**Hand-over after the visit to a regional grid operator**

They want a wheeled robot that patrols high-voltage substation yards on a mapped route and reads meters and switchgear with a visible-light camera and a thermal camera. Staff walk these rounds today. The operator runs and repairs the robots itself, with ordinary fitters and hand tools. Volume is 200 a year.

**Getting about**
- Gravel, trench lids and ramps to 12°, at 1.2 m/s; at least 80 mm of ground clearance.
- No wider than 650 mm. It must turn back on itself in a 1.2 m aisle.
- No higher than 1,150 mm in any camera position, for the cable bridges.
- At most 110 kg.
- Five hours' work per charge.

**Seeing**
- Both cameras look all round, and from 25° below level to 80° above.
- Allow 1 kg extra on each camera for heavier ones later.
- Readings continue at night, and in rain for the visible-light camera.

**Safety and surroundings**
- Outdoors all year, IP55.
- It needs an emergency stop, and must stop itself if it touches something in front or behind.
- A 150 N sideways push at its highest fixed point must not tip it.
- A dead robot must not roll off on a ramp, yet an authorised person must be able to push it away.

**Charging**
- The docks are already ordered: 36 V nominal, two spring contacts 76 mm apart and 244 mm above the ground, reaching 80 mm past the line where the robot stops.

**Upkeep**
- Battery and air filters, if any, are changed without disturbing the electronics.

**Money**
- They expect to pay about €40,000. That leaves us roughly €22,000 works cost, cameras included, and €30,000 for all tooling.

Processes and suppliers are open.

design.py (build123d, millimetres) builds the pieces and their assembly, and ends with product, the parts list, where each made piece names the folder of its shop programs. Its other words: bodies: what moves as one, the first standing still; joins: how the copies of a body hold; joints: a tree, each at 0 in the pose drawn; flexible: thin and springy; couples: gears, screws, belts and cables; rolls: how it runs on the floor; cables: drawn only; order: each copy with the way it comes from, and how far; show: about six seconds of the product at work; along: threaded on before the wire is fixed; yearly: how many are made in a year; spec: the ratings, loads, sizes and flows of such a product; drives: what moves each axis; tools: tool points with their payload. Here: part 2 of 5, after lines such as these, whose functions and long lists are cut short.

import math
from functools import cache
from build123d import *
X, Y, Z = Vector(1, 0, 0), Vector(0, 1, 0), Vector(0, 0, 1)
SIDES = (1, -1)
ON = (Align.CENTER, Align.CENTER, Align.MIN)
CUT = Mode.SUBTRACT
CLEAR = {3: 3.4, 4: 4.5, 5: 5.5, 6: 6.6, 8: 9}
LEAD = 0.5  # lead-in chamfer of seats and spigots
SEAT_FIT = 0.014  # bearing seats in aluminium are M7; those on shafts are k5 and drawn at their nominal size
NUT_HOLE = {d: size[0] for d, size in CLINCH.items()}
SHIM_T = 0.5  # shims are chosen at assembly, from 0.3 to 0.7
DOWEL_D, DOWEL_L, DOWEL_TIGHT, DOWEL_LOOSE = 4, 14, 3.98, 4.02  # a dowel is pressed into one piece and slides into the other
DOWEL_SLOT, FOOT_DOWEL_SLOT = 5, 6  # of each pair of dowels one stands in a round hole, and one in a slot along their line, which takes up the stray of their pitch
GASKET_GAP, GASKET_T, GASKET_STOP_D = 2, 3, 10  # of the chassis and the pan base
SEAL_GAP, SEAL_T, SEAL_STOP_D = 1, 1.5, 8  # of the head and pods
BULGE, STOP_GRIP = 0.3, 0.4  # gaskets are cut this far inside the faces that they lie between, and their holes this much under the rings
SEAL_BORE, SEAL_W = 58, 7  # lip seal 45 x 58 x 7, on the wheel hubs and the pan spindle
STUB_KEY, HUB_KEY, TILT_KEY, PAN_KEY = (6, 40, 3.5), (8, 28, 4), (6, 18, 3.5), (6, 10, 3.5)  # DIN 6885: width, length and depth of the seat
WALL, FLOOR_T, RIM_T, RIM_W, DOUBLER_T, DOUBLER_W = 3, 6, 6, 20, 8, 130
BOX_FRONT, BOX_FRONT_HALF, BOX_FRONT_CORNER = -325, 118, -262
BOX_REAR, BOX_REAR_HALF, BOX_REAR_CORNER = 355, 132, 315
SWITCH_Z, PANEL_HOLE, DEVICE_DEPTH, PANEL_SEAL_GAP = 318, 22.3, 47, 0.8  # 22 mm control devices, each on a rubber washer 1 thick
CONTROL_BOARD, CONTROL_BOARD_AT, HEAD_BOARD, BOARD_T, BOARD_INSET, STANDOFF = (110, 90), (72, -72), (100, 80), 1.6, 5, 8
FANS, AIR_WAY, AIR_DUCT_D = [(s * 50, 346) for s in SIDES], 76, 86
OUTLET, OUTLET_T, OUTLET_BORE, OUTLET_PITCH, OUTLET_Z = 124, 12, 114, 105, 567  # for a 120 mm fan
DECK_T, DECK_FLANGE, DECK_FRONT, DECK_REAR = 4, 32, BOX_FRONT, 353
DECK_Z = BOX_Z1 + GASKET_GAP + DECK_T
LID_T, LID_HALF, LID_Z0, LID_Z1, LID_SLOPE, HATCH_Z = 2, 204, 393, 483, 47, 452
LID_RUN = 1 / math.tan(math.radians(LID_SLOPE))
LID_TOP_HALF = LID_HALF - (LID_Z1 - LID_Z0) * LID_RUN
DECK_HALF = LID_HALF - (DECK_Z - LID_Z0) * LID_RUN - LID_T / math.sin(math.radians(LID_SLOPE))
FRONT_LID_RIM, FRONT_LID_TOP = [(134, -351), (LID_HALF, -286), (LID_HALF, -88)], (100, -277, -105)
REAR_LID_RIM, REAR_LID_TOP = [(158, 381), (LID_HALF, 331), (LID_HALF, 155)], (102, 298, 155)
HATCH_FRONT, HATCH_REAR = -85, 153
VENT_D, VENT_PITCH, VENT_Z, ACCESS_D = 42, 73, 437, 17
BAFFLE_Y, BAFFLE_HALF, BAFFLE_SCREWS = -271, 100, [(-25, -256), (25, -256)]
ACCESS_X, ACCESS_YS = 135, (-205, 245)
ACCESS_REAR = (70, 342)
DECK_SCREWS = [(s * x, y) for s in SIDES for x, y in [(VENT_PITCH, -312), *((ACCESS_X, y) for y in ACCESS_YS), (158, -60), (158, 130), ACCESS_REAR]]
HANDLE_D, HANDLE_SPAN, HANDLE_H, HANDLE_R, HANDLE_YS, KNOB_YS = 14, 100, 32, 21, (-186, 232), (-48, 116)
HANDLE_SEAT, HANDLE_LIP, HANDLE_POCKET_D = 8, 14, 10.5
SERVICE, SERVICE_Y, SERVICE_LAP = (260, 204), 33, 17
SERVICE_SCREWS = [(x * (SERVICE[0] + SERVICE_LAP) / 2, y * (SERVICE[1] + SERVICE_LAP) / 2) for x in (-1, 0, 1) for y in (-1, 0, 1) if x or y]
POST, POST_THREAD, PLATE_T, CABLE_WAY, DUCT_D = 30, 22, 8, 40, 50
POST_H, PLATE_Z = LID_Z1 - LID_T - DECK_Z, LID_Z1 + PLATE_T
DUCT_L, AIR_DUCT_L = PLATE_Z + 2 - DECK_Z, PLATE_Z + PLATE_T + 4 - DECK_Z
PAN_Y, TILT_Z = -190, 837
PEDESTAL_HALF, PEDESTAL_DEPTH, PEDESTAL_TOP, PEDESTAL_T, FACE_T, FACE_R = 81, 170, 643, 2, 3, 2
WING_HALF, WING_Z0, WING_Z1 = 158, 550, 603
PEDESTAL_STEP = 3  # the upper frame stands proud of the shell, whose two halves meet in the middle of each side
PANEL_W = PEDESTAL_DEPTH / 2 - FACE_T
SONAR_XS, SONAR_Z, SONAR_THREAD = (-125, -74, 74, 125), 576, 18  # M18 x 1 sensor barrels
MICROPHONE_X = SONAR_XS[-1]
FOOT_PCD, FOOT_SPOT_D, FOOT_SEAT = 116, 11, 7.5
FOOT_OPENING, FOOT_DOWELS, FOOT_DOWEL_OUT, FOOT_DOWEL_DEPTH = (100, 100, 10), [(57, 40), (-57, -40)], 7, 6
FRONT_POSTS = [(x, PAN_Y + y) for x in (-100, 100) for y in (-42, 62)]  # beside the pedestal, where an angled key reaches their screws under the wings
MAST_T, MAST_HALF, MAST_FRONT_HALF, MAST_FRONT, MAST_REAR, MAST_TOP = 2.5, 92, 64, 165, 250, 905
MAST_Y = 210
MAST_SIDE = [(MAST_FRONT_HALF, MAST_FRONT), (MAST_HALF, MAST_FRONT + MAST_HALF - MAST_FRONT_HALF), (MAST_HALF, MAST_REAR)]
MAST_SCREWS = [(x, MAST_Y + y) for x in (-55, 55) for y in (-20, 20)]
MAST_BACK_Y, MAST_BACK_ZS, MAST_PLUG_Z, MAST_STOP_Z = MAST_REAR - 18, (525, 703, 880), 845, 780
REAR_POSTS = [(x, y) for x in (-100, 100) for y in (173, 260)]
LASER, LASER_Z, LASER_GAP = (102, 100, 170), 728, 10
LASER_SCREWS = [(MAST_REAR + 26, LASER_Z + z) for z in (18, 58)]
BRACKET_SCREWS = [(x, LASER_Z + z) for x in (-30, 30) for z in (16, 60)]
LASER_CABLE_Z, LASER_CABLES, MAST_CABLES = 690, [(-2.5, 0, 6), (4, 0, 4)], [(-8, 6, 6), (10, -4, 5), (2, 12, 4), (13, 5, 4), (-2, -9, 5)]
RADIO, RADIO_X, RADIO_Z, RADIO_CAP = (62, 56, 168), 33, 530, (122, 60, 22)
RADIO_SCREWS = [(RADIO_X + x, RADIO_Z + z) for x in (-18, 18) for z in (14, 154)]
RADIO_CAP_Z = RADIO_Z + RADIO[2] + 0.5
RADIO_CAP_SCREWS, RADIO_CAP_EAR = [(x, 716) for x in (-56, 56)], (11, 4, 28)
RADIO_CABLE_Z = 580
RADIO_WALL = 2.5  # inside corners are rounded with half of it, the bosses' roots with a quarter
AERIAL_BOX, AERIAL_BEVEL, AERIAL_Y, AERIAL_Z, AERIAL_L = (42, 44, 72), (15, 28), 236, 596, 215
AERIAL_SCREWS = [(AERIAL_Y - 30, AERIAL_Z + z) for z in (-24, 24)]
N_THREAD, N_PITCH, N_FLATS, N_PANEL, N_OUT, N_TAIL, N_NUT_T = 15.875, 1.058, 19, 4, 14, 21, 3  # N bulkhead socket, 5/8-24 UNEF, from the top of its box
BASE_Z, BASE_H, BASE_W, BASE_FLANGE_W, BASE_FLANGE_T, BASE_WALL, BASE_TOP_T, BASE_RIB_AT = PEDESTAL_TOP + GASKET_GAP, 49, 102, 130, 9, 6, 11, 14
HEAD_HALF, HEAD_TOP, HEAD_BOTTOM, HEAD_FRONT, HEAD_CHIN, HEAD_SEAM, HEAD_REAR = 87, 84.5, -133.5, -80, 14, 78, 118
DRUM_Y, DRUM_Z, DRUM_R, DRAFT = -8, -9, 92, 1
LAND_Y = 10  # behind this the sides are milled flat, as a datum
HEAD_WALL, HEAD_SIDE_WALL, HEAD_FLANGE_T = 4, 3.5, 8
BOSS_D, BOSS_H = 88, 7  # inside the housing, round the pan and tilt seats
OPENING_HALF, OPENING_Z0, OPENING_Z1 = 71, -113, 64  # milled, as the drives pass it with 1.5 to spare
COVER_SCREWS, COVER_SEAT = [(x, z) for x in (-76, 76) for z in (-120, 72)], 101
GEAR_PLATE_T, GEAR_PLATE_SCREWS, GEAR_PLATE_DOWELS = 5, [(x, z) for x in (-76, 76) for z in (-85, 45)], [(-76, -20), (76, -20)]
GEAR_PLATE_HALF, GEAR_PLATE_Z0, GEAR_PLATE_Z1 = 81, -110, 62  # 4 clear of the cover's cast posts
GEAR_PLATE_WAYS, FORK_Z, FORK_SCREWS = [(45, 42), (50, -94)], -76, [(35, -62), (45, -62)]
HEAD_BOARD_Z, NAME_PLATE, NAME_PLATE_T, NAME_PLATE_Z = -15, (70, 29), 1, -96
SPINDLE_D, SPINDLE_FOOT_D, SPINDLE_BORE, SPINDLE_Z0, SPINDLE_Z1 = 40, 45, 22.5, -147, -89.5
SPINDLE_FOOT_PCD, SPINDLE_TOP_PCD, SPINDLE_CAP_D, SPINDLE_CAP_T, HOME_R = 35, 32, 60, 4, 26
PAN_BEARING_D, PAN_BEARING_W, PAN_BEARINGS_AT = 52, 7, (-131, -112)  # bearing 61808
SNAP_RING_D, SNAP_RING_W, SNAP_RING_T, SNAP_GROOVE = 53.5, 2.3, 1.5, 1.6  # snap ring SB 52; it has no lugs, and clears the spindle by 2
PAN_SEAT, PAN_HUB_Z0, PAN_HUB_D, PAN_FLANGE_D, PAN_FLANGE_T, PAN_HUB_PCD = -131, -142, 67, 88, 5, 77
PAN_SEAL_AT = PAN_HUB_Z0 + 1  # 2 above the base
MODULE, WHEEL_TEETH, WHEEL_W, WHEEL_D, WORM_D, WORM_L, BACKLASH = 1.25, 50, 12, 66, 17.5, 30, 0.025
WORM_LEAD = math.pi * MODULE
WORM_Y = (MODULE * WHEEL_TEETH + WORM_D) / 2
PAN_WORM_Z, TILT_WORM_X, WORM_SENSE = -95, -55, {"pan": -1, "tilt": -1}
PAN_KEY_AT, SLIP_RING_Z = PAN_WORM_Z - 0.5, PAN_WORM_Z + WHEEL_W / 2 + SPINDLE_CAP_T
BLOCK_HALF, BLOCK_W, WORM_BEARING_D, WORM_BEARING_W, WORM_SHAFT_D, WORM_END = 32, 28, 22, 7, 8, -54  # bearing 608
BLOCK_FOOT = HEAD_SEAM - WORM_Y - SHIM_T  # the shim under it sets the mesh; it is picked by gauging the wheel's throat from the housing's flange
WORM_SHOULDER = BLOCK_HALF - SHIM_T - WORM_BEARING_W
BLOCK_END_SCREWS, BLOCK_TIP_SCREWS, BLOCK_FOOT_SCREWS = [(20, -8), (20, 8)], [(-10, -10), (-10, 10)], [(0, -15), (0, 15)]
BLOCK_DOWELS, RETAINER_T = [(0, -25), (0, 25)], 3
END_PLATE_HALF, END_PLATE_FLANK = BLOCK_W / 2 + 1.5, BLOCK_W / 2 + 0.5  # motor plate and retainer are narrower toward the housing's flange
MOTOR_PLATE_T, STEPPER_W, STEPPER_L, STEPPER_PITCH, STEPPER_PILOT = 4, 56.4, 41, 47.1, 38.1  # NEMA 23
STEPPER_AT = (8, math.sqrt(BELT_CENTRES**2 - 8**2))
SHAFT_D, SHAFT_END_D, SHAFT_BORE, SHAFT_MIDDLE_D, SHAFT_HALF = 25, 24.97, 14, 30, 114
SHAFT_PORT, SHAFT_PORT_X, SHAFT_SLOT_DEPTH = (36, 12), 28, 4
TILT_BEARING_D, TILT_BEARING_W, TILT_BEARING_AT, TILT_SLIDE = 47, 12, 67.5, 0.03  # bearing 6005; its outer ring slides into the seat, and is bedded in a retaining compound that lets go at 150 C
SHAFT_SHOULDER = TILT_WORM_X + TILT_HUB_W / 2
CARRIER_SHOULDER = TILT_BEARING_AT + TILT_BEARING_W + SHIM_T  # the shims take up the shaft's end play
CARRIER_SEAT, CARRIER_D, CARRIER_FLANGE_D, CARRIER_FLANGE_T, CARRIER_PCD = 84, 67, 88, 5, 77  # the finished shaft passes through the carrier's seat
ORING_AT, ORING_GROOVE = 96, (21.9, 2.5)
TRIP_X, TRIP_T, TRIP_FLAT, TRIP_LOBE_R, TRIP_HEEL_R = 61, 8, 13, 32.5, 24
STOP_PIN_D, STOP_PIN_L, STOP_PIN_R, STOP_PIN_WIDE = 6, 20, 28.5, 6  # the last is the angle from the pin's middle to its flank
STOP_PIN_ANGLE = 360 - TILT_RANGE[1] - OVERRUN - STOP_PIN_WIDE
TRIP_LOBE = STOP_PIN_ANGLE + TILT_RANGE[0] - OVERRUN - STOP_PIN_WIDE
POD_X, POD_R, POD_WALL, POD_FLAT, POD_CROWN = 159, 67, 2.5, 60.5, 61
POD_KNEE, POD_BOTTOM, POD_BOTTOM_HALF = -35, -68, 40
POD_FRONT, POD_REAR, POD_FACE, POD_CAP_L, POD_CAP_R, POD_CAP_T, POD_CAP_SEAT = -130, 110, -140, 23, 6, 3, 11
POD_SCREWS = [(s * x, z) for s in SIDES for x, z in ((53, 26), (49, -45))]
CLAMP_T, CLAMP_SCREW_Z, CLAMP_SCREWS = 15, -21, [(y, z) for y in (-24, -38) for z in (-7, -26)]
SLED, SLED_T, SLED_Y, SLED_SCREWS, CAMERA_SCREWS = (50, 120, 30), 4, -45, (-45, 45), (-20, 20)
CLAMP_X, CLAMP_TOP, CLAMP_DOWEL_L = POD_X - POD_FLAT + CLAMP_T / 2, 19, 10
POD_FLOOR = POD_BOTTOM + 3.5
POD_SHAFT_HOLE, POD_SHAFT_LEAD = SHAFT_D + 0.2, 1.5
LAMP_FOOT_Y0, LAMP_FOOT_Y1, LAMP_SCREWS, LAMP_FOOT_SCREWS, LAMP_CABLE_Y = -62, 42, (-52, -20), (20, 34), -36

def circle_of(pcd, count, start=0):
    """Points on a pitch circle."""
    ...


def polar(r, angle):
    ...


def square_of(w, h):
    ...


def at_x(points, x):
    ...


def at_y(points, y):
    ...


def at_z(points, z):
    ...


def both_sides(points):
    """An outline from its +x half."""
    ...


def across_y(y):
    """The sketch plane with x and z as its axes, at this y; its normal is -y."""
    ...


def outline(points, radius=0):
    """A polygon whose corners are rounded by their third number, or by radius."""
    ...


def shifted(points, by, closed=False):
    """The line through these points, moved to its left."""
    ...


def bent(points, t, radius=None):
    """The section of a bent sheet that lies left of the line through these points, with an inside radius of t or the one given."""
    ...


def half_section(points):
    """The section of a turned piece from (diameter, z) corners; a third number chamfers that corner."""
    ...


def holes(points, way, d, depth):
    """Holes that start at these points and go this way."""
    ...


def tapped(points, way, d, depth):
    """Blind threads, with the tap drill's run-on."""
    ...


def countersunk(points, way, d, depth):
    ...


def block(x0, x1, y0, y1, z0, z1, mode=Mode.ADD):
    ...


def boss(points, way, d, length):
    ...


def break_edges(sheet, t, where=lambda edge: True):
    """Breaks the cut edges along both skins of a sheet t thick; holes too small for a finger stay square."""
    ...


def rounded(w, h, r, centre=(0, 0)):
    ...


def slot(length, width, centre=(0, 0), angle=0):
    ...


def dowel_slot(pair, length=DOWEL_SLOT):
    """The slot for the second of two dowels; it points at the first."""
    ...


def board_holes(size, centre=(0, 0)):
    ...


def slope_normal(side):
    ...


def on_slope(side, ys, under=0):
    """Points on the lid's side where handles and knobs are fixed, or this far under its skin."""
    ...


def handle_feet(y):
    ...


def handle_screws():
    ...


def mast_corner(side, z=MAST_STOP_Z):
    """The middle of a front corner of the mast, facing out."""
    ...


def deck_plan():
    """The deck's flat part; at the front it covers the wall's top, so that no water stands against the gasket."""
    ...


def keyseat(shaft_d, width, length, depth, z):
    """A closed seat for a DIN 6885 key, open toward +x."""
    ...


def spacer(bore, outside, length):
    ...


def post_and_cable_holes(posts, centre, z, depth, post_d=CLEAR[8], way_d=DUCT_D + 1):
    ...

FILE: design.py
def pedestal_screws():
    return [(x, PAN_Y + y) for x, y in circle_of(FOOT_PCD, 4)]


def outlet_screws():
    return [(x, OUTLET_Z + z) for x, z in square_of(OUTLET_PITCH, OUTLET_PITCH)]


def make_deck():
    with BuildPart() as deck:
        tip = (DECK_HALF + DECK_FLANGE * math.cos(math.radians(LID_SLOPE)), DECK_Z - DECK_FLANGE * math.sin(math.radians(LID_SLOPE)))
        rear = BOX_REAR_CORNER - 8
        extrude(across_y(rear) * bent(both_sides([tip, (DECK_HALF, DECK_Z)]), DECK_T), rear - BOX_FRONT_CORNER)
        extrude(Plane.XY.offset(DECK_Z) * outline(deck_plan()), -DECK_T)
        extrude(Plane.XY.offset(DECK_Z) * rounded(*SERVICE, 12, (0, SERVICE_Y)), -DECK_T, mode=CUT)
        holes([(x, SERVICE_Y + y, DECK_Z) for x, y in SERVICE_SCREWS] + at_z(BAFFLE_SCREWS, DECK_Z), -Z, 4, DECK_T)
        holes(at_z(DECK_SCREWS, DECK_Z), -Z, CLEAR[5] + 0.3, DECK_T)
        post_and_cable_holes(FRONT_POSTS, PAN_Y, DECK_Z, DECK_T, way_d=AIR_WAY)
        post_and_cable_holes(REAR_POSTS, MAST_Y, DECK_Z, DECK_T, way_d=CABLE_WAY)
        for side in SIDES:
            holes(on_slope(side, [*KNOB_YS, *handle_screws()], LID_T), -slope_normal(side), NUT_HOLE[6], DECK_T)
    return deck.part


def make_service_plate():
    with BuildPart() as plate:
        extrude(rounded(*(side + 2 * SERVICE_LAP for side in SERVICE), 10), LID_T)
        holes(at_z(SERVICE_SCREWS, 0), Z, CLEAR[4], LID_T)
    return plate.part


def make_service_gasket():
    with BuildPart() as gasket:
        extrude(rounded(*(side + 2 * (SERVICE_LAP - BULGE) for side in SERVICE), 10), GASKET_T)
        extrude(rounded(*SERVICE, 12), GASKET_T, mode=CUT)
        holes(at_z(SERVICE_SCREWS, 0), Z, GASKET_STOP_D - STOP_GRIP, GASKET_T)
    return gasket.part


def post_section():
    """A 30 x 30 profile with four 8 mm T-slots."""
    h = POST / 2
    side = [(h, -h), (h, -4), (h - 2.5, -4), (h - 2.5, -8), (h - 5, -8), (6, -4), (6, 4), (h - 5, 8), (h - 2.5, 8), (h - 2.5, 4), (h, 4)]
    return [(c * x - s * y, s * x + c * y) for c, s in ((1, 0), (0, 1), (-1, 0), (0, -1)) for x, y in side]


def make_post():
    with BuildPart() as post:
        extrude(outline(post_section()), POST_H)
        holes([(0, 0, 0)], Z, 6.8, POST_H)
        holes([(0, 0, 0), (0, 0, POST_H - POST_THREAD)], Z, 8, POST_THREAD)
    return post.part


def make_cable_duct():
    """Leads the mast's cables from the deck up through the rear lid and its plate, above any water that lies there"""
    with BuildPart() as duct:
        Cylinder(DUCT_D / 2, DUCT_L, align=ON)
        holes([(0, 0, 0)], Z, CABLE_WAY, DUCT_L)
    return duct.part


def make_air_duct():
    """Leads the cooling air and the head's cables from the deck up into the pedestal, and ends above its floor"""
    with BuildPart() as duct:
        Cylinder(AIR_DUCT_D / 2, AIR_DUCT_L, align=ON)
        holes([(0, 0, 0)], Z, AIR_WAY, AIR_DUCT_L)
    return duct.part


def lid_corners(rim, top):
    """The matching corners of a lid's flat top and of its lower rim, counter-clockwise from one side of its open end to the other."""
    (a, b), (half, end, open_end) = rim[:2], top
    corner = end + (LID_TOP_HALF - half) * (b[1] - a[1]) / (b[0] - a[0])
    turn = -1 if end < open_end else 1
    return both_sides([(LID_TOP_HALF, open_end), (LID_TOP_HALF, corner), (half, end)])[::turn], both_sides(rim[::-1])[::turn]


def facet_planes(rim, top):
    """Each sloping facet: x along its upper edge, z out of the lid."""
    upper, lower = ([Vector(*p, z) for p in line] for line, z in zip(lid_corners(rim, top), (LID_Z1, LID_Z0)))
    return [Plane(a, x_dir=b - a, z_dir=(c - a).cross(b - a)) for a, b, c in zip(upper, upper[1:], lower)]


def fold_lid(rim, top):
    """A flat top with five facets bent down from it; their seams are welded and ground."""
    (upper, lower), planes, seam = lid_corners(rim, top), facet_planes(rim, top), 0.8
    angles = [p.z_dir.get_angle(Z) for p in planes]
    backs = [2 * LID_T * math.tan(math.radians(a / 2)) for a in angles]
    lines = [Axis(p.origin + Z.cross(p.x_dir) * back, p.x_dir) for p, back in zip(planes, backs)]
    ends = [lines[0].position, *(a.intersect(b) for a, b in zip(lines, lines[1:])), Vector(*upper[-1], LID_Z1) + Z.cross(planes[-1].x_dir) * backs[-1]]
    extrude(Plane.XY.offset(LID_Z1) * outline([(p.X, p.Y) for p in ends]), -LID_T)
    for k, (plane, angle, back) in enumerate(zip(planes, angles, backs)):
        a, b = ends[k] + plane.x_dir * LID_T, ends[k + 1] - plane.x_dir * LID_T
        revolve(Face(Wire.make_polygon([a, b, b - Z * LID_T, a - Z * LID_T])), Axis(a - Z * 2 * LID_T, plane.x_dir), angle)
        p0, p1, q0, q1 = (plane.to_local_coords(Vector(*line[j], z)) for line, z in ((upper, LID_Z1), (lower, LID_Z0)) for j in (k, k + 1))
        gap0, gap1 = (seam * (q - p).length / -q.Y * (0 < j < len(planes)) for p, q, j in ((p0, q0, k), (p1, q1, k + 1)))
        extrude(plane * outline([(p0.X + (q0.X - p0.X) * back / -q0.Y + gap0, -back), (q0.X + gap0, q0.Y), (q1.X - gap1, q1.Y), (p1.X + (q1.X - p1.X) * back / -q1.Y - gap1, -back)]), -LID_T)


def lid_edge(edge):
    """All of a lid's edges but those in the bend reliefs, which the welds fill."""
    return edge.length > 10 * LID_T


def lid_side_holes(access_y, handle_y):
    for side in SIDES:
        x = ACCESS_X + LID_T / 2 * slope_normal(1).X
        holes([(side * x, access_y, LID_Z0 + (LID_HALF - x) / LID_RUN)], -slope_normal(side), ACCESS_D, LID_T)
        holes(on_slope(side, handle_feet(handle_y)), -slope_normal(side), 7.5, LID_T)


def make_front_lid(brushed=True):
    with BuildPart() as lid:
        fold_lid(FRONT_LID_RIM, FRONT_LID_TOP)
        rear = FRONT_LID_TOP[2]
        extrude(Plane.YZ * bent([(rear + 2 * LID_T, DECK_Z + 2), (rear + 2 * LID_T, LID_Z1), (rear - 1, LID_Z1)], LID_T), LID_TOP_HALF - 6, both=True)
        (upper, lower), f = lid_corners(FRONT_LID_RIM, FRONT_LID_TOP), (LID_Z1 - VENT_Z) / (LID_Z1 - LID_Z0)
        for k, plane in list(enumerate(facet_planes(FRONT_LID_RIM, FRONT_LID_TOP)))[1:4]:
            middle = sum((Vector(*upper[j], LID_Z1) * (1 - f) + Vector(*lower[j], LID_Z0) * f for j in (k, k + 1)), Vector()) / 2
            holes([middle + X * VENT_PITCH * n for n in ((-1, 0, 1) if k == 2 else (0,))], -plane.z_dir, VENT_D, LID_T)
        lid_side_holes(ACCESS_YS[0], HANDLE_YS[0])
        post_and_cable_holes(FRONT_POSTS, PAN_Y, LID_Z1, LID_T, way_d=AIR_DUCT_D + 1)
        holes(at_z(pedestal_screws(), LID_Z1), -Z, CLEAR[6], LID_T)
        if brushed:
            break_edges(lid, LID_T, lid_edge)
    return lid.part


def make_rain_baffle():
    """Stands behind the front lid's openings, and keeps driven rain off the air duct."""
    with BuildPart() as baffle:
        foot = DECK_Z + 4 * LID_T
        extrude(Plane.XY.offset(foot) * bent(both_sides([(BAFFLE_HALF + 22, BAFFLE_Y + 22), (BAFFLE_HALF, BAFFLE_Y)])[::-1], LID_T), LID_Z1 - 8 - foot)
        extrude(Plane.YZ * bent([(BAFFLE_Y, foot), (BAFFLE_Y, DECK_Z), (BAFFLE_Y + 24, DECK_Z)], LID_T), 38, both=True)
        holes(at_z(BAFFLE_SCREWS, DECK_Z), Z, CLEAR[4], LID_T)
    return baffle.part


def make_rear_lid(brushed=True):
    with BuildPart() as lid:
        fold_lid(REAR_LID_RIM, REAR_LID_TOP)
        lid_side_holes(ACCESS_YS[1], HANDLE_YS[1])
        facet = facet_planes(REAR_LID_RIM, REAR_LID_TOP)[2]
        holes([Axis((s * ACCESS_REAR[0], ACCESS_REAR[1], 0), Z).intersect(facet.offset(-LID_T / 2)) + facet.z_dir * LID_T / 2 for s in SIDES], -facet.z_dir, ACCESS_D, LID_T)
        post_and_cable_holes(REAR_POSTS, MAST_Y, LID_Z1, LID_T)
        holes(at_z(MAST_SCREWS, LID_Z1), -Z, CLEAR[6], LID_T)
        if brushed:
            break_edges(lid, LID_T, lid_edge)
    return lid.part


def make_hatch(brushed=True):
    with BuildPart() as hatch:
        half = LID_HALF - (HATCH_Z - LID_Z0) * LID_RUN
        extrude(across_y(HATCH_REAR) * bent(both_sides([(LID_HALF, LID_Z0), (half, HATCH_Z)]), LID_T), HATCH_REAR - HATCH_FRONT)
        extrude(Plane.XY.offset(HATCH_Z) * outline(both_sides([(LID_TOP_HALF, FRONT_LID_TOP[2] + 6), (half - 8, HATCH_FRONT)])), -LID_T)
        for side in SIDES:
            holes(on_slope(side, KNOB_YS), -slope_normal(side), 9, LID_T)
        if brushed:
            break_edges(hatch, LID_T)
    return hatch.part


def top_plate(rim, top, posts, screws, centre, way_d):
    with BuildPart() as plate:
        extrude(Plane.XY.offset(LID_Z1) * outline(shifted(lid_corners(rim, top)[0], -2, closed=True), 3), PLATE_T)
        countersunk(at_z(posts, PLATE_Z), -Z, 8, PLATE_T)
        holes([(0, centre, PLATE_Z)], -Z, way_d, PLATE_T)
        holes(at_z(screws, PLATE_Z), -Z, CLEAR[6], PLATE_T)
    return plate.part


def make_pedestal_plate():
    return top_plate(FRONT_LID_RIM, FRONT_LID_TOP, FRONT_POSTS, pedestal_screws(), PAN_Y, 92)


def make_mast_plate():
    return top_plate(REAR_LID_RIM, REAR_LID_TOP, REAR_POSTS, MAST_SCREWS, MAST_Y, DUCT_D + 1)


def handle_pocket(side):
    """Above its lip, a screw's pocket is open toward the handle's end."""
    return Plane.XY.offset(HANDLE_LIP) * slot(HANDLE_D + HANDLE_POCKET_D, HANDLE_POCKET_D, (side * (HANDLE_SPAN + HANDLE_D) / 2, 0))


def make_handle():
    with BuildPart() as handle:
        with BuildLine(Plane.XZ):
            FilletPolyline(both_sides([(HANDLE_SPAN / 2, 0), (HANDLE_SPAN / 2, HANDLE_H)]), radius=HANDLE_R)
        with BuildSketch():
            with Locations((HANDLE_SPAN / 2, 0)):
                Circle(HANDLE_D / 2)
        sweep()
        holes([(x, 0, 0) for x in handle_feet(0)], Z, CLEAR[6], HANDLE_SEAT)
        holes([(x, 0, HANDLE_SEAT) for x in handle_feet(0)], Z, HANDLE_POCKET_D, HANDLE_H)
        for s in SIDES:
            extrude(handle_pocket(s), HANDLE_H, mode=CUT)
    return handle.part


# ---------------------------------------------------------------- pedestal

def pedestal_side():
    """The left side's outer line in x and z, from the foot up."""
    return [(PEDESTAL_HALF, PLATE_Z), (PEDESTAL_HALF, WING_Z0), (WING_HALF, WING_Z0), (WING_HALF, WING_Z1), (PEDESTAL_HALF, WING_Z1), (PEDESTAL_HALF, PEDESTAL_TOP - PEDESTAL_STEP)]


def pedestal_outline():
    radii = (0, PEDESTAL_T, 0, 2 * PEDESTAL_T, PEDESTAL_T, 0)
    return Plane.XZ * outline(both_sides([(*p, r) for p, r in zip(pedestal_side(), radii)]))


def pedestal_blank(end):
    """The front plate (-1) or the back one (1), before its edge is rounded."""
    with BuildPart() as plate:
        extrude(pedestal_outline(), FACE_T)
        holes([(x, 0, SONAR_Z) for x in (SONAR_XS if end < 0 else [MICROPHONE_X])], -Y, SONAR_THREAD, FACE_T)
        if end > 0:
            holes([(0, 0, OUTLET_Z)], -Y, OUTLET_BORE, FACE_T)
            holes(at_y(outlet_screws(), 0), -Y, NUT_HOLE[4], FACE_T)
    return plate.part


def pedestal_face(end):
    with BuildPart() as face:
        add(pedestal_blank(end))
        fillet(face.faces().sort_by(Axis((0, 0, 0), Y * end))[-1].outer_wire().edges(), FACE_R)
    return face.part


def make_pedestal_front():
    return pedestal_face(-1)


def make_pedestal_back():
    return pedestal_face(1)


def make_pedestal_side():
    with BuildPart() as side:
        extrude(Plane.XZ * bent([*pedestal_side()[:2], (WING_HALF - PEDESTAL_T, WING_Z0)], PEDESTAL_T), PANEL_W / 2, both=True)
    return side.part


def make_pedestal_wing():
    with BuildPart() as wing:
        extrude(Plane.XZ * bent(pedestal_side()[2:], PEDESTAL_T), PANEL_W / 2, both=True)
    return wing.part


def make_pedestal_frame():
    with BuildPart() as frame:
        extrude(rounded(2 * (PEDESTAL_HALF - PEDESTAL_T), PEDESTAL_DEPTH - 2 * FACE_T, 1), PLATE_T)
        extrude(rounded(*FOOT_OPENING), PLATE_T, mode=CUT)
        holes(at_z(FOOT_DOWELS, 0), Z, DOWEL_TIGHT, PLATE_T)
        holes(at_z(circle_of(FOOT_PCD, 4), 0), Z, 6, PLATE_T)
    return frame.part


# ---------------------------------------------------------------- mast

def mast_inside():
    return outline([(*p, 0 if p[1] == MAST_REAR else MAST_T) for p in shifted(both_sides(MAST_SIDE[::-1])[::-1], MAST_T)])


def make_mast_shell(brushed=True):
    with BuildPart() as shell:
        extrude(Plane.XY.offset(PLATE_Z) * bent(both_sides(MAST_SIDE[::-1])[::-1], MAST_T), MAST_TOP - PLATE_Z)
        holes([(-MAST_HALF, MAST_BACK_Y, z) for z in MAST_BACK_ZS], X, CLEAR[4], 2 * MAST_HALF)
        holes(at_x(AERIAL_SCREWS, -MAST_HALF), X, NUT_HOLE[4], 2 * MAST_HALF)
        holes([(-MAST_HALF, MAST_BACK_Y, AERIAL_Z - 10)], X, 9, 2 * MAST_HALF)
        holes(at_y(RADIO_SCREWS, MAST_FRONT), Y, CLEAR[4], MAST_T)
        holes(at_y(RADIO_CAP_SCREWS, MAST_FRONT), Y, NUT_HOLE[4], MAST_T)
        holes([(RADIO_X, MAST_FRONT, RADIO_CABLE_Z)], Y, 24, MAST_T)
        holes([(0, MAST_FRONT, MAST_PLUG_Z)], Y, NUT_HOLE[6], MAST_T)
        for seat in (mast_corner(side) for side in SIDES):
            holes([seat.origin], -seat.z_dir, PANEL_HOLE, MAST_T)
        if brushed:
            break_edges(shell, MAST_T)
    return shell.part


def make_mast_foot():
    with BuildPart() as foot:
        extrude(mast_inside(), PLATE_T)
        post_and_cable_holes(MAST_SCREWS, MAST_Y, PLATE_T, PLATE_T, 6, CABLE_WAY)
    return foot.part


def make_mast_cap():
    with BuildPart() as cap:
        extrude(mast_inside(), WALL)
    return cap.part


def make_mast_back(brushed=True):
    with BuildPart() as back:
        half, z0 = MAST_HALF - MAST_T, PLATE_Z + PLATE_T + 4
        extrude(Plane.XY.offset(z0) * bent(both_sides([(half, MAST_REAR - 30), (half, MAST_REAR)]), WALL), MAST_TOP - WALL - 4 - z0)
        holes([(-half, MAST_BACK_Y, z) for z in MAST_BACK_ZS], X, NUT_HOLE[4], 2 * half)
        holes([(-half, MAST_BACK_Y, AERIAL_Z - 10)], X, 9, 2 * half)
        holes(at_y(BRACKET_SCREWS, MAST_REAR), -Y, NUT_HOLE[5], WALL)
        holes([(0, MAST_REAR, LASER_CABLE_Z)], -Y, 16, WALL)
        if brushed:
            break_edges(back, WALL, lambda edge: not edge.is_closed)
    return back.part


def make_laser_bracket():
    with BuildPart() as bracket:
        half = LASER[0] / 2 + WALL
        extrude(Plane.XY.offset(LASER_Z) * bent(both_sides([(half, MAST_REAR + 42), (half, MAST_REAR)])[::-1], WALL), 76)
        holes(at_y(BRACKET_SCREWS, MAST_REAR), Y, CLEAR[5], WALL)
        holes(at_x(LASER_SCREWS[:1], -half), X, CLEAR[5], 2 * half)
        extrude(Plane.YZ * slot(10, CLEAR[5], LASER_SCREWS[1]), half, both=True, mode=CUT)  # levels the scan plane
    return bracket.part


def radio_case_skin():
    with BuildPart() as skin:
        w, d, h = RADIO
        extrude(Plane.XZ * rounded(w, h, 4, (0, h / 2)), d, taper=DRAFT)
        fillet(skin.edges().group_by(Axis.Y)[0], 3)
        extrude(Plane.XZ * rounded(w + 3, 14, 1.5, (0, 51)), d + 1, taper=DRAFT)
    return skin.part


def radio_case_room():
    with BuildPart() as room:
        w, d, h = RADIO
        extrude(Plane.XZ * rounded(w - 2 * RADIO_WALL, h - 2 * RADIO_WALL, RADIO_WALL, (0, h / 2)), d - RADIO_WALL, taper=DRAFT)
        fillet(room.edges().group_by(Axis.Y)[0], RADIO_WALL / 2)
        screws = [(x - RADIO_X, z - RADIO_Z) for x, z in RADIO_SCREWS]
        bosses = [Plane(p, z_dir=-Y) for p in at_y(screws, 0)]
        with Locations(*bosses):
            Cone(4.5, 5, d, align=ON, mode=CUT)
        fillet([edge for root in room.faces().sort_by(Axis.Y)[0].inner_wires() for edge in root.edges()], RADIO_WALL / 4)
        with Locations(*bosses):
            Cone(2.4, 1.9, d - RADIO_WALL, align=ON)
        boss(at_y(screws, 0), -Y, 5, 10)  # for the inserts
    return room.part


def make_radio_case():
    """The case on the mast's front."""
    with BuildPart() as case:
        add(radio_case_skin())
        add(radio_case_room(), mode=CUT)
    return case.part


def make_radio_cap():
    with BuildPart() as cap:
        (w, d, h), (ear_w, ear_t, ear_h) = RADIO_CAP, RADIO_CAP_EAR
        plan = lambda half, depth, r: outline(both_sides([(half, -depth, r), (half, 0)]))
        extrude(plan(w / 2, d, 8), ear_t)
        extrude(plan(w / 2 - ear_w, d, 8), h)
        block(-w / 2, w / 2, -ear_t, 0, 0, ear_h)
        extrude(Plane.XY.offset(3) * plan(w / 2 - ear_w - 3, d - 3, 5), h - 6, mode=CUT)
        holes([(x, 0, z - RADIO_CAP_Z) for x, z in RADIO_CAP_SCREWS], -Y, CLEAR[4], ear_t)
    return cap.part

def make_aerial_box(side=1):
    """Stands on the mast's side at x = 0."""
    with BuildPart() as box:
        (w, d, h), (bevel_w, bevel_h) = AERIAL_BOX, AERIAL_BEVEL
        section = [(0, -h / 2), (w - bevel_w, -h / 2), (w, bevel_h - h / 2), (w, h / 2), (0, h / 2)]
        extrude(Plane.XZ * outline(section), d / 2, both=True)
        fillet([e for e in box.edges() if e.center().X > w - bevel_w and abs(e.center().Y) > 1], 4)
        block(0, 4, AERIAL_SCREWS[0][0] - AERIAL_Y - 8, -d / 2, -h / 2, h / 2)
        room = [(3, 3 - h / 2), (w - bevel_w - 2, 3 - h / 2), (w - 3, bevel_h + 1 - h / 2), (w - 3, h / 2 - 8), (3, h / 2 - 8)]
        extrude(Plane.XZ * outline(room), d / 2 - 3, both=True, mode=CUT)
        block(0, 3, -d / 2 + 3, MAST_REAR - AERIAL_Y - 3, -h / 2 + 3, h / 2 - 8, CUT)
        holes([(0, y - AERIAL_Y, z - AERIAL_Z) for y, z in AERIAL_SCREWS], X, CLEAR[4], 4)
        holes([(w / 2, 0, h / 2)], -Z, 16.5, N_PANEL)
        extrude(Pos(w / 2, 0, h / 2 - N_PANEL) * hexagon(N_FLATS + 0.6), N_PANEL - 8, mode=CUT)  # keeps the aerial's socket from turning
        if side < 0:
            mirror(about=Plane.YZ, mode=Mode.REPLACE)
    return box.part


def make_left_aerial_box():
    return make_aerial_box(1)


def make_right_aerial_box():
    return make_aerial_box(-1)


# ---------------------------------------------------------------- head

def base_skin(stock=0):
    """The pan base's outside, with this much stock on its two faces."""
    with BuildPart() as base:
        extrude(Plane.XY.offset(-stock) * rounded(BASE_FLANGE_W, BASE_FLANGE_W, 14), BASE_FLANGE_T + stock, taper=2 * DRAFT)
        extrude(Plane.XY.offset(BASE_FLANGE_T) * rounded(BASE_W + 2, BASE_W + 2, 12), BASE_H - BASE_FLANGE_T + stock, taper=1.5 * DRAFT)
        fillet(base.faces().filter_by(Plane.XY).sort_by(Axis.Z)[1].inner_wires()[0].edges(), 2)
        ribs = [Plane.XY.rotated((0, 0, 90 * k)) * Pos(BASE_W / 2, s * BASE_RIB_AT, BASE_FLANGE_T) for k in range(4) for s in SIDES]
        for rib in ribs:
            loft([rib * rounded(22, 6, 2), rib * Pos(-3, 0, 22) * rounded(7, 4.5, 2)])
    return base.part


def base_room():
    with BuildPart() as room:
        extrude(rounded(BASE_W - 2 * BASE_WALL + 2, BASE_W - 2 * BASE_WALL + 2, 8), BASE_H - BASE_TOP_T, taper=2 * DRAFT)
        fillet(room.edges().group_by(Axis.Z)[-1], 3)
    return room.part


def make_pan_base():
    with BuildPart() as base:
        add(base_skin())
        add(base_room(), mode=CUT)
        seat = TILT_Z + SPINDLE_Z0 - BASE_Z
        holes([(0, 0, seat)], Z, SPINDLE_FOOT_D, BASE_H)
        holes([(0, 0, seat)], -Z, 22, BASE_H)
        holes(at_z(circle_of(SPINDLE_FOOT_PCD, 4, 45), seat), -Z, CLEAR[5], BASE_H)
        holes(at_z(circle_of(FOOT_PCD, 4), 0), Z, CLEAR[6], BASE_FLANGE_T)
        holes(at_z(circle_of(FOOT_PCD, 4), FOOT_SEAT), Z, FOOT_SPOT_D, BASE_FLANGE_T)  # spot faces
        holes(at_z(FOOT_DOWELS[:1], 0), Z, DOWEL_LOOSE, FOOT_DOWEL_DEPTH)
        extrude(dowel_slot(FOOT_DOWELS, FOOT_DOWEL_SLOT), FOOT_DOWEL_DEPTH, mode=CUT)
    return base.part


def make_base_gasket():
    with BuildPart() as gasket:
        extrude(rounded(BASE_FLANGE_W, BASE_FLANGE_W, 14), GASKET_T)
        extrude(rounded(*FOOT_OPENING), GASKET_T, mode=CUT)
        holes(at_z(FOOT_DOWELS, 0), Z, DOWEL_D + 0.2, GASKET_T)
        holes(at_z(circle_of(FOOT_PCD, 4), 0), Z, GASKET_STOP_D - STOP_GRIP, GASKET_T)
    return gasket.part


def head_side_view(wall, floor, rear):
    """The housing seen from the side, this far inside its skin: a drum over a box, drawing in toward the front."""
    lean, r, front = math.tan(math.radians(DRAFT)), DRUM_R - wall, HEAD_FRONT + wall
    crown = (DRUM_Y - r * math.sin(math.radians(DRAFT)), DRUM_Z + r * math.cos(math.radians(DRAFT)))
    crease, chin = (front, DRUM_Z - math.sqrt(r**2 - (front - DRUM_Y) ** 2)), HEAD_CHIN - wall
    foot = floor + (HEAD_SEAM - front - chin) * lean
    with BuildSketch() as view:
        with BuildLine():
            Polyline(crown, (rear, crown[1] + (rear - crown[0]) * lean), (rear, floor + (HEAD_SEAM - rear) * lean), (front + chin, foot), (front, foot + chin), crease)
            ThreePointArc(crease, (DRUM_Y - r, DRUM_Z), crown)
        make_face()
    return view.sketch


def head_body(wall, side_wall, floor, rear):
    with BuildPart() as body:
        extrude(Plane.YZ * head_side_view(wall, floor, rear), HEAD_HALF + 5, both=True)
        for s in SIDES:
            split(bisect_by=Plane((s * (HEAD_HALF - side_wall), HEAD_SEAM, 0), z_dir=(-s, math.tan(math.radians(DRAFT)), 0)))
        fillet(body.edges().filter_by(lambda e: abs(e.center().X) > HEAD_HALF / 2 and e.center().Y < rear - 1), 3)
    return body.part


def housing_skin(rear):
    return head_body(0, (LAND_Y - HEAD_SEAM) * math.tan(math.radians(DRAFT)), HEAD_BOTTOM, rear)


def housing_room():
    with BuildPart() as room:
        add(head_body(HEAD_WALL, HEAD_SIDE_WALL, HEAD_BOTTOM + HEAD_WALL, HEAD_SEAM - HEAD_FLANGE_T))
        fillet(room.edges().group_by(Axis.Y)[-1], 2)
        with Locations(Plane.XY.offset(PAN_SEAT), *[Plane((s * CARRIER_SEAT, 0, 0), z_dir=X * -s) for s in SIDES]):
            Cone(BOSS_D / 2 + 1.5 * BOSS_H, BOSS_D / 2, BOSS_H, align=ON, mode=CUT)
    return room.part


def housing_opening(stock=0):
    return across_y(HEAD_SEAM - HEAD_FLANGE_T) * rounded(2 * (OPENING_HALF - stock), OPENING_Z1 - OPENING_Z0 - 2 * stock, 8 - stock, (0, (OPENING_Z0 + OPENING_Z1) / 2))


def make_tilt_housing():
    with BuildPart() as housing:
        add(housing_skin(HEAD_SEAM))
        Box(2 * HEAD_HALF, 4 * DRUM_R, 4 * DRUM_R, mode=Mode.INTERSECT)
        add(housing_room(), mode=CUT)
        extrude(housing_opening(), -HEAD_FLANGE_T, mode=CUT)
        holes([(0, 0, PAN_SEAT)], -Z, PAN_FLANGE_D + 2, 5)
        holes([(0, 0, PAN_SEAT)], Z, PAN_HUB_D, 12)
        holes(at_z(circle_of(PAN_HUB_PCD, 6), PAN_SEAT), Z, 4, 12)
        for s in SIDES:
            holes([(s * CARRIER_SEAT, 0, 0)], X * s, CARRIER_FLANGE_D + 2, 5)
            holes([(s * CARRIER_SEAT, 0, 0)], X * -s, CARRIER_D, 12)
            holes(at_x(circle_of(CARRIER_PCD, 4, 45), s * CARRIER_SEAT), X * -s, 4, 12)
        holes(at_y(GEAR_PLATE_SCREWS, HEAD_SEAM), -Y, 4, HEAD_FLANGE_T)
        holes(at_y(COVER_SCREWS, HEAD_SEAM), -Y, 4, HEAD_FLANGE_T)
        holes(at_y(GEAR_PLATE_DOWELS, HEAD_SEAM), -Y, DOWEL_TIGHT, HEAD_FLANGE_T)
    return housing.part


def head_mouth(inset):
    return rounded(2 * (HEAD_HALF - inset), HEAD_TOP - HEAD_BOTTOM - 2 * inset, 3 if inset < 3 else 4, (0, (HEAD_TOP + HEAD_BOTTOM) / 2))


def cover_skin(stock=0):
    """The rear cover's outside, with this much stock on its rim."""
    with BuildPart() as cover:
        rim = HEAD_SEAM + SEAL_GAP
        extrude(across_y(rim - stock) * head_mouth(-stock * math.tan(math.radians(2 * DRAFT))), HEAD_REAR - rim + stock, dir=Y, taper=2 * DRAFT)
        fillet(cover.edges().group_by(Axis.Y)[-1], 1.5)
    return cover.part


def cover_mouth():
    """The cover's hollow at its rim, between four corner posts."""
    with BuildSketch() as mouth:
        add(head_mouth(HEAD_WALL))
        for x, z in COVER_SCREWS:
            add(rounded(24, 24, 6, (x + math.copysign(6, x), z + math.copysign(6, z))), mode=CUT)
    return mouth.sketch


def cover_room():
    with BuildPart() as room:
        rim = HEAD_SEAM + SEAL_GAP
        extrude(across_y(rim) * cover_mouth(), HEAD_REAR - HEAD_WALL - rim, dir=Y, taper=2 * DRAFT)
        fillet(room.edges().group_by(Axis.Y)[-1], 2)
    return room.part


def make_rear_cover():
    with BuildPart() as cover:
        add(cover_skin())
        add(cover_room(), mode=CUT)
        holes(at_y(COVER_SCREWS, HEAD_REAR), -Y, CLEAR[4], HEAD_REAR - HEAD_SEAM)
        holes(at_y(COVER_SCREWS, HEAD_REAR), -Y, 7.5, HEAD_REAR - COVER_SEAT)
    return cover.part


def make_cover_gasket():
    with BuildPart() as gasket:
        extrude(across_y(0) * head_mouth(BULGE), -SEAL_T)
        extrude(across_y(0) * cover_mouth(), -SEAL_T, mode=CUT)
        holes(at_y(COVER_SCREWS, 0), Y, SEAL_STOP_D - STOP_GRIP, SEAL_T)
    return gasket.part


def make_name_plate():
    with BuildPart() as plate:
        extrude(rounded(*NAME_PLATE, 2), NAME_PLATE_T)
    return plate.part


def make_pan_spindle():
    with BuildPart() as spindle:
        shoulder = PAN_BEARINGS_AT[0]
        revolve(half_section([(SPINDLE_BORE, SPINDLE_Z0, LEAD), (SPINDLE_FOOT_D - 0.04, SPINDLE_Z0, LEAD), (SPINDLE_FOOT_D - 0.04, shoulder, LEAD), (SPINDLE_D, shoulder), (SPINDLE_D, SPINDLE_Z1, LEAD), (SPINDLE_BORE, SPINDLE_Z1, LEAD)]), Axis.Z)
        tapped(at_z(circle_of(SPINDLE_FOOT_PCD, 4, 45), SPINDLE_Z0), Z, 5, 11)
        tapped(at_z(circle_of(SPINDLE_TOP_PCD, 3, 60), SPINDLE_Z1), -Z, 4, 10)
        keyseat(SPINDLE_D, *PAN_KEY, PAN_KEY_AT)
    return spindle.part


def make_spindle_cap():
    """Clamps the worm wheel and the bearings' inner rings, and carries the slip ring and the home magnet."""
    with BuildPart() as cap:
        Cylinder(SPINDLE_CAP_D / 2, SPINDLE_CAP_T, align=ON)
        holes([(0, 0, 0)], Z, SPINDLE_BORE, SPINDLE_CAP_T)
        countersunk(at_z(circle_of(SPINDLE_TOP_PCD, 3, 60), SPINDLE_CAP_T), -Z, 4, SPINDLE_CAP_T)
        holes(at_z(circle_of(SPINDLE_TOP_PCD, 3), 0), Z, 3, SPINDLE_CAP_T)
    return cap.part


def make_pan_hub():
    with BuildPart() as hub:
        clip, top, flange, seat = PAN_BEARINGS_AT[0], PAN_BEARINGS_AT[1] + PAN_BEARING_W, PAN_SEAT - PAN_FLANGE_T, PAN_BEARING_D - SEAT_FIT
        revolve(half_section([
            (SEAL_BORE, PAN_HUB_Z0, LEAD), (64, PAN_HUB_Z0, LEAD), (64, flange), (PAN_FLANGE_D, flange, LEAD), (PAN_FLANGE_D, PAN_SEAT, LEAD), (PAN_HUB_D - 0.04, PAN_SEAT), (PAN_HUB_D - 0.04, PAN_SEAT + 9, 1),
            (59, PAN_SEAT + 9), (59, top + 3, LEAD), (49, top + 3), (49, top), (seat, top),
            (seat, clip), (SNAP_RING_D, clip), (SNAP_RING_D, clip - SNAP_GROOVE), (seat, clip - SNAP_GROOVE),
            (seat, PAN_SEAL_AT + SEAL_W, 0.3), (SEAL_BORE, PAN_SEAL_AT + SEAL_W)]), Axis.Z)
        countersunk(at_z(circle_of(PAN_HUB_PCD, 6), flange), Z, 4, PAN_FLANGE_T)
    return hub.part


def make_pan_spacer():
    return spacer(SPINDLE_D + 0.2, 44, PAN_BEARINGS_AT[1] - PAN_BEARINGS_AT[0] - PAN_BEARING_W)


def make_pan_wheel_spacer():
    return spacer(SPINDLE_D + 0.2, 44, PAN_WORM_Z - WHEEL_W / 2 - PAN_BEARINGS_AT[1] - PAN_BEARING_W)


def worm_groove():
    """The groove's section: width at the root, and depth."""
    return WORM_LEAD / 2 - 2.5 * MODULE * math.tan(math.radians(20)) + BACKLASH, 2.25 * MODULE


def make_worm():
    """Cut from bar that is toughened to 30 HRC, and polished"""
    with BuildPart() as worm:
        tip, seat, half = WORM_D + 2 * MODULE, WORM_SHOULDER, WORM_L / 2
        revolve(half_section([
            (0, WORM_END), (WORM_SHAFT_D, WORM_END, LEAD), (WORM_SHAFT_D, -seat), (11, -seat), (11, -half), (tip, -half, 2), (tip, half, 2), (11, half), (11, seat),
            (WORM_SHAFT_D, seat), (WORM_SHAFT_D, BLOCK_HALF, LEAD), (0, BLOCK_HALF)]), Axis.Z)
        root, depth = worm_groove()
        flare = (depth + 0.2) * math.tan(math.radians(20))
        section = half_section([(tip - 2 * depth, -root / 2), (tip + 0.4, -root / 2 - flare), (tip + 0.4, root / 2 + flare), (tip - 2 * depth, root / 2)])
        turn = Solid.sweep(section.face(), Wire([Edge.make_helix(WORM_LEAD, WORM_LEAD, WORM_D / 2)]), is_frenet=True)
        for k in range(-5, 5):
            add(Pos(0, 0, k * WORM_LEAD) * turn, mode=CUT)
        block(WORM_SHAFT_D / 2 - 0.5, WORM_SHAFT_D, -4, 4, WORM_END, WORM_END + 8, CUT)  # flat for the pulley's set screw
    return worm.part


def block_window():
    return rounded(40, 46, 5, (-20, 0))


def make_worm_block():
    """The worm runs along z; the foot lies toward +x."""
    with BuildPart() as part:
        h = BLOCK_W / 2
        extrude(outline([(BLOCK_FOOT, -h), (BLOCK_FOOT, h), (-h, h, 3), (-h, -h, 3)]), BLOCK_HALF, both=True)
        holes([(0, 0, -BLOCK_HALF)], Z, WORM_BEARING_D - SEAT_FIT, 2 * BLOCK_HALF)
        extrude(Plane.XZ * block_window(), h, both=True, mode=CUT)  # the wheel enters here
        for s in SIDES:
            tapped(at_z(BLOCK_END_SCREWS, s * BLOCK_HALF), Z * -s, 4, 10)
            tapped(at_z(BLOCK_TIP_SCREWS, s * BLOCK_HALF), Z * -s, 3, 6)
        tapped(at_x(BLOCK_FOOT_SCREWS, BLOCK_FOOT), -X, 5, 12)
        holes(at_x(BLOCK_DOWELS, BLOCK_FOOT), -X, DOWEL_TIGHT, DOWEL_L - SHIM_T - GEAR_PLATE_T)
    return part.part


def make_mesh_shim():
    with BuildPart() as shim:
        extrude(Plane.YZ.offset(BLOCK_FOOT) * rounded(BLOCK_W, 2 * BLOCK_HALF - 1, 2), SHIM_T)
        holes(at_x(BLOCK_FOOT_SCREWS, BLOCK_FOOT), X, CLEAR[5], SHIM_T)
        holes(at_x(BLOCK_DOWELS, BLOCK_FOOT), X, DOWEL_D + 0.3, SHIM_T)
    return shim.part


def stepper_screws():
    return [(STEPPER_AT[0] + x, STEPPER_AT[1] + y) for x, y in square_of(STEPPER_PITCH, STEPPER_PITCH)]


def make_motor_plate():
    with BuildPart() as plate:
        (x, y), h, flank, m = STEPPER_AT, END_PLATE_HALF, -END_PLATE_FLANK, STEPPER_W / 2 + 1
        extrude(outline([(x + m, flank), (x + m, y + m + 1), (x - m, y + m + 1), (x - m, y - m - 1), (-h, y - m - 8), (-h, flank)], 3), MOTOR_PLATE_T)
        holes([(0, 0, 0)], Z, 18, MOTOR_PLATE_T)
        holes(at_z(BLOCK_END_SCREWS, 0), Z, CLEAR[4], MOTOR_PLATE_T)
        countersunk(at_z(BLOCK_TIP_SCREWS, 0), Z, 3, MOTOR_PLATE_T)
        extrude(slot(STEPPER_PILOT + 3, STEPPER_PILOT + 0.4, STEPPER_AT, 90), MOTOR_PLATE_T, mode=CUT)
        for p in stepper_screws():  # slots tighten the belt
            extrude(slot(CLEAR[4] + 2, CLEAR[4], p, 90), MOTOR_PLATE_T, mode=CUT)
    return plate.part


def make_worm_retainer():
    with BuildPart() as plate:
        h, flank = END_PLATE_HALF, -END_PLATE_FLANK
        extrude(outline([(28, flank), (28, h), (-h, h), (-h, flank)], 3), RETAINER_T)
        holes([(0, 0, 0)], Z, 18, RETAINER_T)
        holes(at_z(BLOCK_END_SCREWS, 0), Z, CLEAR[4], RETAINER_T)
        countersunk(at_z(BLOCK_TIP_SCREWS, RETAINER_T), -Z, 3, RETAINER_T)
    return plate.part


def worm_frames():
    """Where the pan and the tilt worm lie in the head."""
    return Plane((0, WORM_Y, PAN_WORM_Z), x_dir=Y, z_dir=X), Plane((TILT_WORM_X, WORM_Y, 0), x_dir=Y, z_dir=-Z)


def gear_plate_dowels():
    """The three pairs in x and z: the housing's, and each worm block's."""
    return [GEAR_PLATE_DOWELS, *([tuple(f.from_local_coords(p))[::2] for p in at_x(BLOCK_DOWELS, 0)] for f in worm_frames())]


def gear_plate_blank():
    """The plate before its dowel holes are milled."""
    with BuildPart() as plate:
        z0, z1, back = GEAR_PLATE_Z0, GEAR_PLATE_Z1, HEAD_SEAM + GEAR_PLATE_T
        extrude(across_y(back) * rounded(2 * GEAR_PLATE_HALF, z1 - z0, 5, (0, (z0 + z1) / 2)), GEAR_PLATE_T)
        holes(at_y(GEAR_PLATE_SCREWS, back), -Y, CLEAR[4], GEAR_PLATE_T)
        holes([f.from_local_coords(p) for f in worm_frames() for p in at_x(BLOCK_FOOT_SCREWS, BLOCK_FOOT + SHIM_T)], Y, CLEAR[5], GEAR_PLATE_T)
        holes(at_y(board_holes(HEAD_BOARD, (0, HEAD_BOARD_Z)) + FORK_SCREWS, back), -Y, 3, GEAR_PLATE_T)
        holes([(TRIP_X, back, 0)], -Y, 8, GEAR_PLATE_T)  # M8 x 1 sensor barrel
        for centre in GEAR_PLATE_WAYS:
            extrude(across_y(back) * rounded(34, 22, 8, centre), GEAR_PLATE_T, mode=CUT)
    return plate.part


def make_gear_plate():
    with BuildPart() as plate:
        add(gear_plate_blank())
        for pair in gear_plate_dowels():
            holes(at_y(pair[:1], HEAD_SEAM), Y, DOWEL_LOOSE, GEAR_PLATE_T)
            extrude(across_y(HEAD_SEAM) * dowel_slot(pair), -GEAR_PLATE_T, mode=CUT)
    return plate.part


def make_slip_ring_fork():
    """Turns the slip ring's rotor with the head, and holds the pan's home sensor."""
    with BuildPart() as fork:
        x0, x1 = FORK_SCREWS[0][0] - 6, FORK_SCREWS[1][0] + 6
        extrude(Plane.YZ.offset(x0) * bent([(12, FORK_Z), (HEAD_SEAM, FORK_Z), (HEAD_SEAM, FORK_SCREWS[0][1] + 6)], WALL), x1 - x0)
        extrude(Plane.XY.offset(FORK_Z) * outline([(x1, -10, 4), (x1, 12), (-11, 12, 4), (-11, -10, 2), (-5.5, -10), (-4.5, -7), (-4.5, 6, 1), (4.5, 6, 1), (4.5, -7), (5.5, -10)]), WALL)
        holes([(HOME_R, 0, FORK_Z)], Z, 8, WALL)  # M8 x 1 sensor barrel
        holes(at_y(FORK_SCREWS, HEAD_SEAM), -Y, CLEAR[3], WALL)
    return fork.part


def pod_slot(side):
    """The slot in one end of the tilt shaft, across and along it; the pod clamp's dowel stops at its end."""
    return slot(20, DOWEL_LOOSE, (0, side * (CLAMP_X - DOWEL_LOOSE / 2 + 10)), 90)


def make_tilt_shaft():
    """Its z is the head's x. Key seat, flat and both slots lie in one line, and clock the wheel, the trip ring and the pods to each other."""
    with BuildPart() as shaft:
        root, half, end = ORING_GROOVE[0], ORING_GROOVE[1] / 2, SHAFT_END_D
        groove = lambda s: [(end, s * ORING_AT - half), (root, s * ORING_AT - half), (root, s * ORING_AT + half), (end, s * ORING_AT + half)]
        revolve(half_section([
            (SHAFT_BORE, -SHAFT_HALF, LEAD), (end, -SHAFT_HALF, 1), *groove(-1), (end, -CARRIER_SHOULDER), (SHAFT_D, -CARRIER_SHOULDER), (SHAFT_D, SHAFT_SHOULDER), (SHAFT_MIDDLE_D, SHAFT_SHOULDER, LEAD),
            (SHAFT_MIDDLE_D, TILT_BEARING_AT, LEAD), (SHAFT_D, TILT_BEARING_AT), (SHAFT_D, CARRIER_SHOULDER), (end, CARRIER_SHOULDER), *groove(1), (end, SHAFT_HALF, 1), (SHAFT_BORE, SHAFT_HALF, LEAD)]), Axis.Z)
        keyseat(SHAFT_D, *TILT_KEY, TILT_WORM_X)
        block(TRIP_FLAT, SHAFT_MIDDLE_D, -SHAFT_D, SHAFT_D, TRIP_X - TRIP_T / 2, TILT_BEARING_AT, CUT)
        for s in SIDES:
            extrude(Plane.YZ.offset(SHAFT_D / 2 - SHAFT_SLOT_DEPTH) * pod_slot(s), SHAFT_D, mode=CUT)
        extrude(Plane.YZ * slot(*SHAFT_PORT, (0, SHAFT_PORT_X), 90), SHAFT_MIDDLE_D, mode=CUT)  # the pods' cables enter here
    return shaft.part


def make_tilt_carrier():
    with BuildPart() as carrier:
        seal, face = CARRIER_SHOULDER, CARRIER_SEAT + CARRIER_FLANGE_T
        revolve(half_section([
            (TILT_BEARING_D + TILT_SLIDE, TILT_BEARING_AT, LEAD), (CARRIER_D - 0.04, TILT_BEARING_AT, 1), (CARRIER_D - 0.04, CARRIER_SEAT), (CARRIER_FLANGE_D, CARRIER_SEAT, LEAD), (CARRIER_FLANGE_D, face, LEAD),
            (SHAFT_D + 2, face, LEAD), (SHAFT_D + 2, seal + 7.5), (40, seal + 7.5), (40, seal, LEAD), (TILT_BEARING_D + TILT_SLIDE, seal)]), Axis.Z)
        countersunk(at_z(circle_of(CARRIER_PCD, 4, 45), face), -Z, 4, CARRIER_FLANGE_T)
        holes([(*polar(STOP_PIN_R, STOP_PIN_ANGLE), TILT_BEARING_AT)], Z, STOP_PIN_D - 0.02, STOP_PIN_L / 2)  # the left one takes the stop pin
    return carrier.part


def make_trip_ring():
    """The sensor sees the lobe whenever the pods look above level, so the way home is always known; the lobe's two flanks meet the stop pin."""
    with BuildPart() as ring:
        with BuildSketch() as plan:
            with BuildLine():
                lobe = CenterArc((0, 0), TRIP_LOBE_R, 0, TRIP_LOBE)
                heel = CenterArc((0, 0), TRIP_HEEL_R, TRIP_LOBE, 360 - TRIP_LOBE)
                Line(lobe @ 1, heel @ 0)
                Line(heel @ 1, lobe @ 0)
            make_face()
            fillet(plan.vertices(), 1)
        extrude(amount=TRIP_T / 2, both=True)
        with BuildSketch():
            Circle(SHAFT_MIDDLE_D / 2 + 0.15)
            add(rounded(SHAFT_MIDDLE_D, 10, 0, (0, TRIP_FLAT + 5)), mode=CUT)
        extrude(amount=TRIP_T / 2, both=True, mode=CUT)
        holes([(0, 0, 0)], -Y, 4, TRIP_HEEL_R)  # the set screw draws the flats together
    return ring.part


# ---------------------------------------------------------------- pods

def pod_section(inset=0, radius=None):
    """Round above, with straight sides and a flat belly."""
    side = shifted([(0, POD_BOTTOM), (POD_BOTTOM_HALF, POD_BOTTOM), (POD_R, POD_KNEE), (POD_R, 0)], inset)[1:]
    with BuildSketch() as section:
        with BuildLine():
            Polyline(both_sides(side[::-1]))
            ThreePointArc(side[-1], (0, POD_R - inset), (-side[-1][0], 0))
        make_face()
        fillet(section.vertices().filter_by(lambda v: v.Y < -1), radius or 10.5 - inset)
    return section.sketch


def pod_room(side=0):
    """The tube's hollow, with a flat for the clamp toward the head, a thick crown and floor for screws, and four screw ports."""
    with BuildSketch() as room:
        add(pod_section(POD_WALL))
        add(rounded(2 * POD_R, POD_CROWN - POD_FLOOR, 0, (side * (POD_R - POD_FLAT), (POD_CROWN + POD_FLOOR) / 2)), mode=Mode.INTERSECT)
        for x, z in POD_SCREWS:
            add(Rot(0, 0, math.degrees(math.atan2(z, x))) * slot(20, 10, (math.hypot(x, z) + 5, 0)), mode=CUT)
    return room.sketch


def pod_tube(side):
    """side: the pod's side of the head; the shaft comes from the other."""
    with BuildPart() as tube:
        extrude(across_y(POD_REAR) * pod_section(), POD_REAR - POD_FRONT)
        extrude(across_y(POD_REAR) * pod_room(side), POD_REAR - POD_FRONT, mode=CUT)
        tapped(at_y(POD_SCREWS, POD_FRONT), Y, 4, 12)
        tapped(at_y(POD_SCREWS, POD_REAR), -Y, 4, 12)
        holes([(-side * POD_R, 0, 0)], X * side, POD_SHAFT_HOLE, 10)
        with Locations(Plane((-side * POD_R, 0, 0), z_dir=X * side)):  # the O-ring's lead-in
            Cone(POD_SHAFT_HOLE / 2 + POD_SHAFT_LEAD, POD_SHAFT_HOLE / 2, POD_SHAFT_LEAD, align=ON, mode=CUT)
        countersunk(at_x(CLAMP_SCREWS, -side * POD_R), X * side, 5, POD_R - POD_FLAT)
        countersunk([(0, SLED_Y + y, POD_BOTTOM) for y in SLED_SCREWS], Z, 4, POD_FLOOR - POD_BOTTOM)
        if side < 0:
            holes([(0, y, POD_R) for y in LAMP_FOOT_SCREWS], -Z, 4, POD_R - POD_CROWN)
            holes([(0, LAMP_CABLE_Y, POD_R)], -Z, 6, POD_R - POD_CROWN)
    return tube.part


def make_thermal_tube():
    return pod_tube(1)


def make_camera_tube():
    return pod_tube(-1)
